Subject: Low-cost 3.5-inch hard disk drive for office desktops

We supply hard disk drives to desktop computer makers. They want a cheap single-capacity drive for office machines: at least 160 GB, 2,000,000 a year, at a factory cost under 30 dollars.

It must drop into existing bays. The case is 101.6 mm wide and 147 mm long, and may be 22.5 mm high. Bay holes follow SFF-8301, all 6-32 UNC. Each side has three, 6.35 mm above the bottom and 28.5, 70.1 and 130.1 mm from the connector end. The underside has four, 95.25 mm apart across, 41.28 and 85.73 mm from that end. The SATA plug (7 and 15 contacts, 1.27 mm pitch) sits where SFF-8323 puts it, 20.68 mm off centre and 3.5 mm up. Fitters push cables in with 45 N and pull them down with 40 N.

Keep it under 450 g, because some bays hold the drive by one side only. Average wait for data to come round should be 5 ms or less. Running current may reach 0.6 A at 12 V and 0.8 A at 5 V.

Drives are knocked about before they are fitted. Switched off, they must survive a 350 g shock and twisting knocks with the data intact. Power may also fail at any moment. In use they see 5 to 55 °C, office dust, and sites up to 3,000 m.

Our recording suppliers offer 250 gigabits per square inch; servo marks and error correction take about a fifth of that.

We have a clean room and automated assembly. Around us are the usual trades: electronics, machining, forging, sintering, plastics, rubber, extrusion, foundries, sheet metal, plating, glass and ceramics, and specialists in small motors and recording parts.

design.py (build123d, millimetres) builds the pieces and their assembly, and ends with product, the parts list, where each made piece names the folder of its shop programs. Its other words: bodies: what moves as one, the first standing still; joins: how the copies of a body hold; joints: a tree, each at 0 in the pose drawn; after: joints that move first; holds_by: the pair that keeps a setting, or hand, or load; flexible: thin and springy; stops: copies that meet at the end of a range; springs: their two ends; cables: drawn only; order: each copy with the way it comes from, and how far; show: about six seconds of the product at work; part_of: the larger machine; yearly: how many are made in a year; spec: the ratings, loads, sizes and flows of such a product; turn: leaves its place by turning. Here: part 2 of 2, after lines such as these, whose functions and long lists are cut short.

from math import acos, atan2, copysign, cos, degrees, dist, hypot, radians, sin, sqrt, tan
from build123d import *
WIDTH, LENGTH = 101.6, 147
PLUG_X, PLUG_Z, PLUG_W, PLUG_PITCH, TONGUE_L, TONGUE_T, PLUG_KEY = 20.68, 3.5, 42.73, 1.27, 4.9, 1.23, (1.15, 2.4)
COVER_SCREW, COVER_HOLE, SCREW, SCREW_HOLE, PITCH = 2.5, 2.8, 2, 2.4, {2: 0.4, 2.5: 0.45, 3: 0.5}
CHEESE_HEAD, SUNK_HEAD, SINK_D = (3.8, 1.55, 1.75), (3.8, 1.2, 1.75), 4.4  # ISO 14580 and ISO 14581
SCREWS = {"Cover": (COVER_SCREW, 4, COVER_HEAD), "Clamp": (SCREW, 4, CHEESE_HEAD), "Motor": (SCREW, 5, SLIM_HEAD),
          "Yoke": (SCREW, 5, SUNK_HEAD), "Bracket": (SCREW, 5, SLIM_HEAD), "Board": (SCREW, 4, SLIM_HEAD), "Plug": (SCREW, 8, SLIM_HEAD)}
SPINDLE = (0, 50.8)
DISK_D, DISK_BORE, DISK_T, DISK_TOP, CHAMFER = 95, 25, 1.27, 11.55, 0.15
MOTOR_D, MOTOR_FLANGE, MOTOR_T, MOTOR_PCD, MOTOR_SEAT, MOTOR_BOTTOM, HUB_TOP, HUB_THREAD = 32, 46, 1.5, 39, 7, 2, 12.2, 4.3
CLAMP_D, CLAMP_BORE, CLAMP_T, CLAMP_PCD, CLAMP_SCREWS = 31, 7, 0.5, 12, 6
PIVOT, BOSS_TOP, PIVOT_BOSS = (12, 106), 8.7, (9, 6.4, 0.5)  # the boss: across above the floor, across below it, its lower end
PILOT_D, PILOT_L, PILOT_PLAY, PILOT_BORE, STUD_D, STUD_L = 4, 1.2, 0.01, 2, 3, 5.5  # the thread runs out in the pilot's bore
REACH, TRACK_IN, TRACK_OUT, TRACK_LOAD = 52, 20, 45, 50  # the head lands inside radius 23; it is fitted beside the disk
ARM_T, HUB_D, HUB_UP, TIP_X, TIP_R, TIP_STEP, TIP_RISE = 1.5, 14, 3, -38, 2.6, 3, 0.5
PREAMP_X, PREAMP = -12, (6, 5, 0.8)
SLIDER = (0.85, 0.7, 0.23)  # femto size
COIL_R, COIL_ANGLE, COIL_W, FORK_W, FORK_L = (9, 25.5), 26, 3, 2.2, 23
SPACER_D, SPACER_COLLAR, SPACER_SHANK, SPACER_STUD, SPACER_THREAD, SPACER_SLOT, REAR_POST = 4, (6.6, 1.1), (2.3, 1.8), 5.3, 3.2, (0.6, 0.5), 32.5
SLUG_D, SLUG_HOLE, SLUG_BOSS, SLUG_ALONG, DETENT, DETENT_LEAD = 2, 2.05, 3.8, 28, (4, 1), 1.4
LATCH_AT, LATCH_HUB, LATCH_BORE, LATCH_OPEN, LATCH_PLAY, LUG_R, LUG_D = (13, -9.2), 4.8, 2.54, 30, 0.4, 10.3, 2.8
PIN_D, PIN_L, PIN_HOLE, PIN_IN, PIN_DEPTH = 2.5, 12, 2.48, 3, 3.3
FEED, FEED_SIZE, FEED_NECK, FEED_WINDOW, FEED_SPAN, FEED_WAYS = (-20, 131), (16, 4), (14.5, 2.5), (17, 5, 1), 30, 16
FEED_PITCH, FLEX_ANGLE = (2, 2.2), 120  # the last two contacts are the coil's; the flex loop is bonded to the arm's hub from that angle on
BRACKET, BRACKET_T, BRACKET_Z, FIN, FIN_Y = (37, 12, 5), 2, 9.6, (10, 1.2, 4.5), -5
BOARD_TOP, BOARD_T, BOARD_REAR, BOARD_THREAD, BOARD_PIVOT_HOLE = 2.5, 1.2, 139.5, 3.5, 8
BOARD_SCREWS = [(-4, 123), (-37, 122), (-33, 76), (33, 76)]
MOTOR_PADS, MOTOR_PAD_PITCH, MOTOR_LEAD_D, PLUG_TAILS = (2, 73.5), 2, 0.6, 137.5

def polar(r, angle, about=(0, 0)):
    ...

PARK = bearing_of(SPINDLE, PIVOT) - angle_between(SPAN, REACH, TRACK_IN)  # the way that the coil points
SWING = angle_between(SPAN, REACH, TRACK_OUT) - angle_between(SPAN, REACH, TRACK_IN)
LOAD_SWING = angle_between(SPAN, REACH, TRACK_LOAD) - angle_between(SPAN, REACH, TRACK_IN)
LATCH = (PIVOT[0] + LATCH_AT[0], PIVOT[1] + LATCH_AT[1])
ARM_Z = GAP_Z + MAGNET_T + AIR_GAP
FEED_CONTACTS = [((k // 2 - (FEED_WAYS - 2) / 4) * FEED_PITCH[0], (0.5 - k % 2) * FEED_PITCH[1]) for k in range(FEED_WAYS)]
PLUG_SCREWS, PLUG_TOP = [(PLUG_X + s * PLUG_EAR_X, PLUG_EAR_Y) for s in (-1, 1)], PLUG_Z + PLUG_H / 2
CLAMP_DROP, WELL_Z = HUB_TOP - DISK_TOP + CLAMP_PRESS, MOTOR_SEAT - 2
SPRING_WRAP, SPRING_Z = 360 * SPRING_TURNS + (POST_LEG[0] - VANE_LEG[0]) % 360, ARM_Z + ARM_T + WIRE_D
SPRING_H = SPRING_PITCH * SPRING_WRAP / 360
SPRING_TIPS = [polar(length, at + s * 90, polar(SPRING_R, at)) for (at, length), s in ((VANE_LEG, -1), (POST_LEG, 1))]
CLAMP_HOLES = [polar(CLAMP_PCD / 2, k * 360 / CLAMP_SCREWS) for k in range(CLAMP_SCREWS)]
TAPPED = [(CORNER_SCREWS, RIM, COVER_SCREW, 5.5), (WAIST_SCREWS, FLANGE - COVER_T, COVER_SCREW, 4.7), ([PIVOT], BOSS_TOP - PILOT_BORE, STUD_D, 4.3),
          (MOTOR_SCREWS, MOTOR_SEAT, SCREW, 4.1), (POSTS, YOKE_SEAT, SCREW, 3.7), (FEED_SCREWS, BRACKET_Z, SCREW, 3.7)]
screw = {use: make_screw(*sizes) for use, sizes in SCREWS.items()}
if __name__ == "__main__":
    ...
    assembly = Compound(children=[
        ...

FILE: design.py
        *[Location((*p, BOARD_TOP - BOARD_T), (180, 0, 0)) * screw["Board"] for p in BOARD_SCREWS],  # Board screw
        *[Location((*p, BOARD_TOP - BOARD_T), (180, 0, 0)) * screw["Plug"] for p in PLUG_SCREWS],  # Plug screw
    ])


def made(name, material, finish, **more):
    return {name: {"folder": name.lower().replace(" ", "_"), "material": material, "finish": finish, **more}}

def screws(d, length, head):
    sunk = head == SUNK_HEAD
    return {"bought": f"{'countersunk ' * sunk}six-lobe screw M{d}x{length}, head {head[0]} x {head[1]}, with locking patch", "material": "stainless steel 304",
            "finish": "stainless steel", "threads": [thread(True, d, -head[1] * sunk, -length)]}


def thread(male, d, start, end, at=(0, 0)):
    return {"male": male, "d": d, "pitch": PITCH[d], "from": [*at, start], "to": [*at, end]}


def copies(name, count):
    return [f"{name}-{k + 1}" for k in range(count)]


def put(*names, way=(0, 0, 1), travel=25):
    return {"put": list(names), "from": list(way), "travel": travel}


def spring_tip(k, z):
    return [LATCH[0] + SPRING_TIPS[k][0], LATCH[1] + SPRING_TIPS[k][1], z]


def on_arm(x, y, z, way):
    """A cable's point on the parked arm, and its heading in the arm's plan."""
    return ["arm", [*polar(hypot(x, y), PARK + degrees(atan2(y, x)), PIVOT), ARM_Z + z], [*polar(1, PARK + way), 0]]


def flex(k, end, wrap=0):
    """Conductor k of the flex loop: from its contact of the feed-through, counted from the last, along the bracket's fin, and round the arm's hub."""
    (x, y), z = FEED_CONTACTS[-1 - k], ARM_Z + ARM_T + 0.125 * (k + 1)
    start = ["frame", [FEED[0] + x, FEED[1] + y, BRACKET_Z + BRACKET_T], [0, 0, 1]]
    fin = ["frame", [FEED[0] + FIN[0] / 2, FEED[1] + FIN_Y + FIN[1] / 2 + 0.2, z], [1, 0, 0]]
    hub = [on_arm(*polar(HUB_D / 2 + 0.2, a), z - ARM_Z, a + 90) for a in range(FLEX_ANGLE, FLEX_ANGLE + wrap + 1, 60)]
    return {"d": 0.125, "finish": FLEX, "through": [start, fin, *hub, end]}


def head_lead(s):
    """A track from the preamplifier, along the arm and beside the beam's edge, to the slider's back."""
    top, back = ARM_T + 0.02, DISK_TOP + SLIDER[2] - ARM_Z
    return {"d": 0.03, "finish": "copper", "through": [on_arm(PREAMP_X - PREAMP[0] / 2, 2 * s, top, 180), on_arm(TIP_X, 2.1 * s, top, 180),
                                                       on_arm(2 - REACH, 1.2 * s, back + 0.2, 180), on_arm(-REACH, 0.3 * s, back, 180)]}


def motor_lead(k):
    """A track of the motor's flex, bonded under the well; a spring contact of the board presses on its end."""
    x, z = MOTOR_PADS[0] + (k - 1.5) * MOTOR_PAD_PITCH, WELL_Z - MOTOR_LEAD_D / 2
    return {"d": MOTOR_LEAD_D, "finish": FLEX, "through": [["frame", [x, y, z], [0, 1, 0]] for y in (SPINDLE[1] + sqrt((MOTOR_D / 2) ** 2 - x * x) - 0.2, MOTOR_PADS[1])]}


BELOW, FLEX = (0, 0, -1), "#b8731a plastic"
MOTOR = {"bought": "3-phase fluid-bearing spindle motor 12 V 4 W 7200 rpm, 2.5 ohm", "material": "aluminium 6061-T6", "finish": "aluminium"}
BEARING = {"bought": "ball bearing MR95ZZ 5 x 9 x 3", "material": "stainless steel 420", "finish": "steel"}

product = {
    "name": "Slim 3.5-inch SATA hard disk drive",
    "yearly": 2000000,
    "part_of": "desktop computer",
    "pieces": {
        **made("Base", "aluminium A380", "black paint",
               threads=[thread(False, d, top, top - depth, p) for places, top, d, depth in TAPPED for p in places]),
        **made("Cover", "stainless steel 304", "stainless steel"),
        **made("Gasket", "rubber EPDM", "black rubber"),
        **made("Damper plate", "stainless steel 430", "stainless steel"),
        **made("Screw seal", "PET", "light grey plastic"),
        **made("Top label", "PET", "#e4e4dc plastic"),
        **made("End label", "PET", "white plastic"),
        **made("Disk clamp", "stainless spring steel 301", "stainless steel", flexible=True),
        **made("Pivot shaft", "stainless steel 304", "stainless steel", threads=[thread(True, STUD_D, -PILOT_L, -STUD_L)]),
        **made("Pivot sleeve", "stainless steel 303", "stainless steel"),
        **made("Arm", "aluminium A380", "aluminium"),
        **made("Suspension", "stainless spring steel 301", "stainless steel", flexible=True),
        **made("Swage plate", "stainless steel 304", "stainless steel", set=True),
        **made("Yoke", "steel DC01", "nickel"),
        **made("Spacer", "cold-heading steel C10C", "nickel", threads=[thread(True, SCREW, -SPACER_SHANK[1], -SPACER_STUD)]),
        **made("Crash stop", "rubber FKM", "black rubber"),
        **made("Latch", "acetal (POM)", "orange plastic"),
        **made("Latch spring", "stainless spring steel 301", "stainless steel", flexible=True),
        **made("Flex bracket", "PBT-GF30", "black plastic"),
        **made("Feed seal", "foam", "black foam"),
        **made("Cushion", "foam", "dark grey foam"),
        **made("Board", "FR4", "green plastic"),
        "Motor stator": {**MOTOR, "grams": 24},
        "Motor hub": {**MOTOR, "grams": 20, "threads": [thread(False, SCREW, HUB_TOP, HUB_TOP - HUB_THREAD, p) for p in CLAMP_HOLES]},
        "Disk": {"bought": "recording disk 95 x 25 x 1.27: polished nickel-phosphorus on aluminium, magnetic film, carbon, lubricant, textured landing zone",
                 "material": "aluminium 5052-H32", "finish": "chrome"},
        "Inner ring": BEARING,
        "Outer ring": BEARING,
        "Voice coil": {"bought": "self-bonded voice coil 12 V 10 ohm, copper-clad aluminium wire", "material": "copper", "finish": "copper", "grams": 1},
        "Magnet": {"bought": "two-pole neodymium arc magnet N48H, nickel-plated", "material": "neodymium", "finish": "nickel", "grams": 2.6},
        "Detent magnet": {"bought": f"MAGNET {DETENT[0]}x{DETENT[1]}"},
        "Detent slug": {"bought": f"plain pin {SLUG_D} x {ARM_T}, magnetic stainless", "material": "stainless steel 430", "finish": "stainless steel"},
        "Slider": {"bought": "femto slider with read-write head", "material": "ceramic", "finish": "black ceramic", "grams": 0.0006},
        "Gimbal": {"bought": "etched gimbal foil 0.02", "material": "stainless spring steel 301", "finish": "stainless steel", "flexible": True},
        "Preamplifier": {"bought": "head preamplifier chip 5 V on polyimide flex", "material": "FR4", "finish": FLEX, "grams": 0.1},
        "Feed-through": {"bought": "sealed spring-contact connector 2 x 8", "material": "PBT-GF30", "finish": "black plastic", "grams": 1},
        "SATA plug": {"bought": "SATA 7 + 15 pin device plug, surface mount, with two screw ears", "material": "PBT-GF30", "finish": "black plastic", "grams": 2.5},
        "Air filter": {"bought": "recirculation filter: electret pad between scrims, edges welded", "material": "felt", "finish": "white felt"},
        "Breather filter": {"bought": "breather filter: PTFE membrane and carbon on an adhesive polyester base with a diffusion channel", "material": "PET", "finish": "white plastic", "grams": 0.1},
        "Latch pin": {"bought": f"ISO2338 {PIN_D}x{PIN_L}", "material": "stainless steel 303"},
        **{f"{use} screw": screws(*sizes) for use, sizes in SCREWS.items()},
    },
    "bodies": {
        "frame": ["Base-1"],
        "spindle": ["Motor hub-1", "Disk-1", "Disk clamp-1", *copies("Clamp screw", CLAMP_SCREWS)],
        "arm": ["Arm-1", "Pivot sleeve-1", *copies("Outer ring", 2), "Voice coil-1", "Detent slug-1", "Preamplifier-1", "Suspension-1", "Gimbal-1", "Swage plate-1", "Slider-1"],
        "latch": ["Latch-1"],
    },
    "joins": [
        ["Gasket-1", "Cover-1", "overmould"], ["Damper plate-1", "Cover-1", "glue"], ["Screw seal-1", "Cover-1", "glue"],
        *[[name, "Base-1", "glue"] for name in ("End label-1", "Motor stator-1", "Breather filter-1", "Cushion-1")],
        ["Top label-1", "Damper plate-1", "glue"], ["Top label-1", "Screw seal-1", "glue"],
        # Low-outgassing retaining compound; it cures while a weight of 4 N on the upper inner ring preloads the pair
        *[[name, "Pivot shaft-1", "glue"] for name in copies("Inner ring", 2)],
        *[[name, "Pivot sleeve-1", "glue"] for name in copies("Outer ring", 2)],
        *[[name, "Arm-1", "glue"] for name in ("Pivot sleeve-1", "Voice coil-1", "Detent slug-1", "Preamplifier-1")], ["Swage plate-1", "Arm-1", "stake"],
        ["Suspension-1", "Swage plate-1", "weld"], ["Gimbal-1", "Suspension-1", "weld"],  # laser spots
        ["Slider-1", "Gimbal-1", "glue"], ["Latch pin-1", "Base-1", "press"],
        *[[f"{name}-{k}", f"Yoke-{k}", "glue"] for name in ("Magnet", "Detent magnet") for k in (1, 2)],
        *[[f"Crash stop-{k}", f"Spacer-{k}", "press"] for k in (1, 2)],
        ["Feed-through-1", "Flex bracket-1", "glue"], ["SATA plug-1", "Board-1", "solder"],
        ["Air filter-1", "Base-1", "press"],  # the pad is squeezed by a third in the slots of two posts
    ],
    "joints": [
        {"name": "spin", "type": "hinge", "on": "frame", "moves": "spindle", "at": [*SPINDLE, DISK_TOP], "axis": [0, 0, 1]},
        # The hairspring shuts the latch, the disk's wind holds it open
        {"name": "unlatch", "type": "hinge", "on": "frame", "moves": "latch", "at": [*LATCH, ARM_Z], "axis": [0, 0, -1], "range": [0, LATCH_OPEN], "holds_by": "load"},
        # Parked, detent and latch hold the arm; on a track the servo does, by the coil's current
        {"name": "seek", "type": "hinge", "on": "frame", "moves": "arm", "at": [*PIVOT, ARM_Z], "axis": [0, 0, -1], "range": [0, SWING], "after": {"unlatch": LATCH_OPEN}},
    ],
    "stops": [{"joint": "seek", "at": 0, "between": ["Arm-1", "Crash stop-2"]}, {"joint": "seek", "at": SWING, "between": ["Arm-1", "Crash stop-1"]},
              *[{"joint": "unlatch", "at": a, "between": ["Latch-1", "Spacer-1"]} for a in (0, LATCH_OPEN)]],
    "springs": [{"copy": "Latch spring-1", "from": ["latch", spring_tip(0, SPRING_Z)], "to": ["frame", spring_tip(1, SPRING_Z + SPRING_H)]}],
    "cables": [
        *[motor_lead(k) for k in range(4)],  # three phases and the star point
        *[flex(k, on_arm(PREAMP_X + 0.4 * (8.5 - k), PREAMP[1] / 2, ARM_T + PREAMP[2], -120)) for k in range(2, FEED_WAYS)],  # supply, serial port, write gate, fault, read and write pairs
        *[flex(k, on_arm(COIL_R[0] + 1, y, ARM_T + 0.1, 50), 180) for k, y in enumerate((-2.5, -1))],  # both ends of the coil
        *[head_lead(s) for s in (1.1, 0.9, -0.9, -1.1)],  # reader and writer
    ],
    "order": [
        put("Base-1"), put("Latch pin-1", "Air filter-1", "Breather filter-1", "Feed seal-1"),
        put("Motor stator-1", "Motor hub-1"), put(*copies("Motor screw", 3)),
        {"group": "lower yoke", "steps": [put("Yoke-1"), put("Magnet-1", "Detent magnet-1")]}, put("@lower yoke"), put("Spacer-2", "Spacer-3"), put("Crash stop-2"),
        put("Disk-1"), put("Disk clamp-1"), put(*copies("Clamp screw", CLAMP_SCREWS)),
        {"group": "head", "steps": [put("Swage plate-1"), put("Suspension-1"), put("Gimbal-1", way=BELOW), put("Slider-1", way=BELOW)]},
        {"group": "pivot", "steps": [put("Pivot shaft-1"), put("Inner ring-1", "Outer ring-1"), put("Pivot sleeve-1"), put("Inner ring-2", "Outer ring-2")]},
        {"group": "head stack", "steps": [put("Arm-1"), put("Voice coil-1", "Detent slug-1", "Preamplifier-1"), put("@head", way=BELOW), put("@pivot", way=BELOW)]},
        # The stack is screwed down with its head beside the disk and swung in on a comb, which holds the beam up; the outer stop then shuts it in
        {**put("@head stack"), "turn": {"at": [*PIVOT, ARM_Z], "axis": [0, 0, -1], "angle": LOAD_SWING}}, put("Spacer-1"), put("Crash stop-1"),
        {"group": "bracket", "steps": [put("Flex bracket-1"), put("Feed-through-1", way=BELOW)]}, put("@bracket"), put(*copies("Bracket screw", 2)),
        put("Latch-1"), put("Latch spring-1"),
        {"group": "upper yoke", "steps": [put("Yoke-2"), put("Magnet-2", "Detent magnet-2", way=BELOW)]}, put("@upper yoke"), put(*copies("Yoke screw", 3)),
        {"group": "cover", "steps": [put("Cover-1"), put("Gasket-1", way=BELOW), put("Damper plate-1")]}, put("@cover"), put(*copies("Cover screw", 7)),
        put("Cushion-1", way=BELOW),
        {"group": "board", "steps": [put("Board-1"), put("SATA plug-1")]}, put("@board", way=BELOW), put(*copies("Board screw", len(BOARD_SCREWS)), *copies("Plug screw", 2), way=BELOW),
        put("Screw seal-1"), put("Top label-1"), put("End label-1", way=(0, -1, 0)),
    ],
    "show": [{"move": {"spin": 360, "unlatch": LATCH_OPEN}, "seconds": 1.2},
             *[{"move": {"spin": 720 * (k + 1), "seek": share * SWING}, "seconds": 0.9, "steady": True} for k, share in enumerate((1, 0.3, 0.8, 0))],
             {"move": {"spin": 3240, "unlatch": 0}, "seconds": 1.2}],
    "spec": {"size": [WIDTH, LENGTH, 20], "mates": [["Base-1", "holes 95.25"]],
             "volts": 12, "watts": 9.8,  # 0.52 A at 12 V and 0.72 A at 5 V
             "loads": [{"on": "Disk-1", "newtons": 80, "way": [0, 0, 1]},  # a shock of 350 g
                       {"joint": "seek", "newton_metres": 0.033},  # the coil at full current, in mid-swing
                       {"on": "SATA plug-1", "newtons": 45, "way": [0, -1, 0]},  # a cable is plugged in
                       {"on": "SATA plug-1", "newtons": 40, "way": [0, 0, -1], "at": [PLUG_X, LENGTH, PLUG_Z]}]},  # and pulled down
}
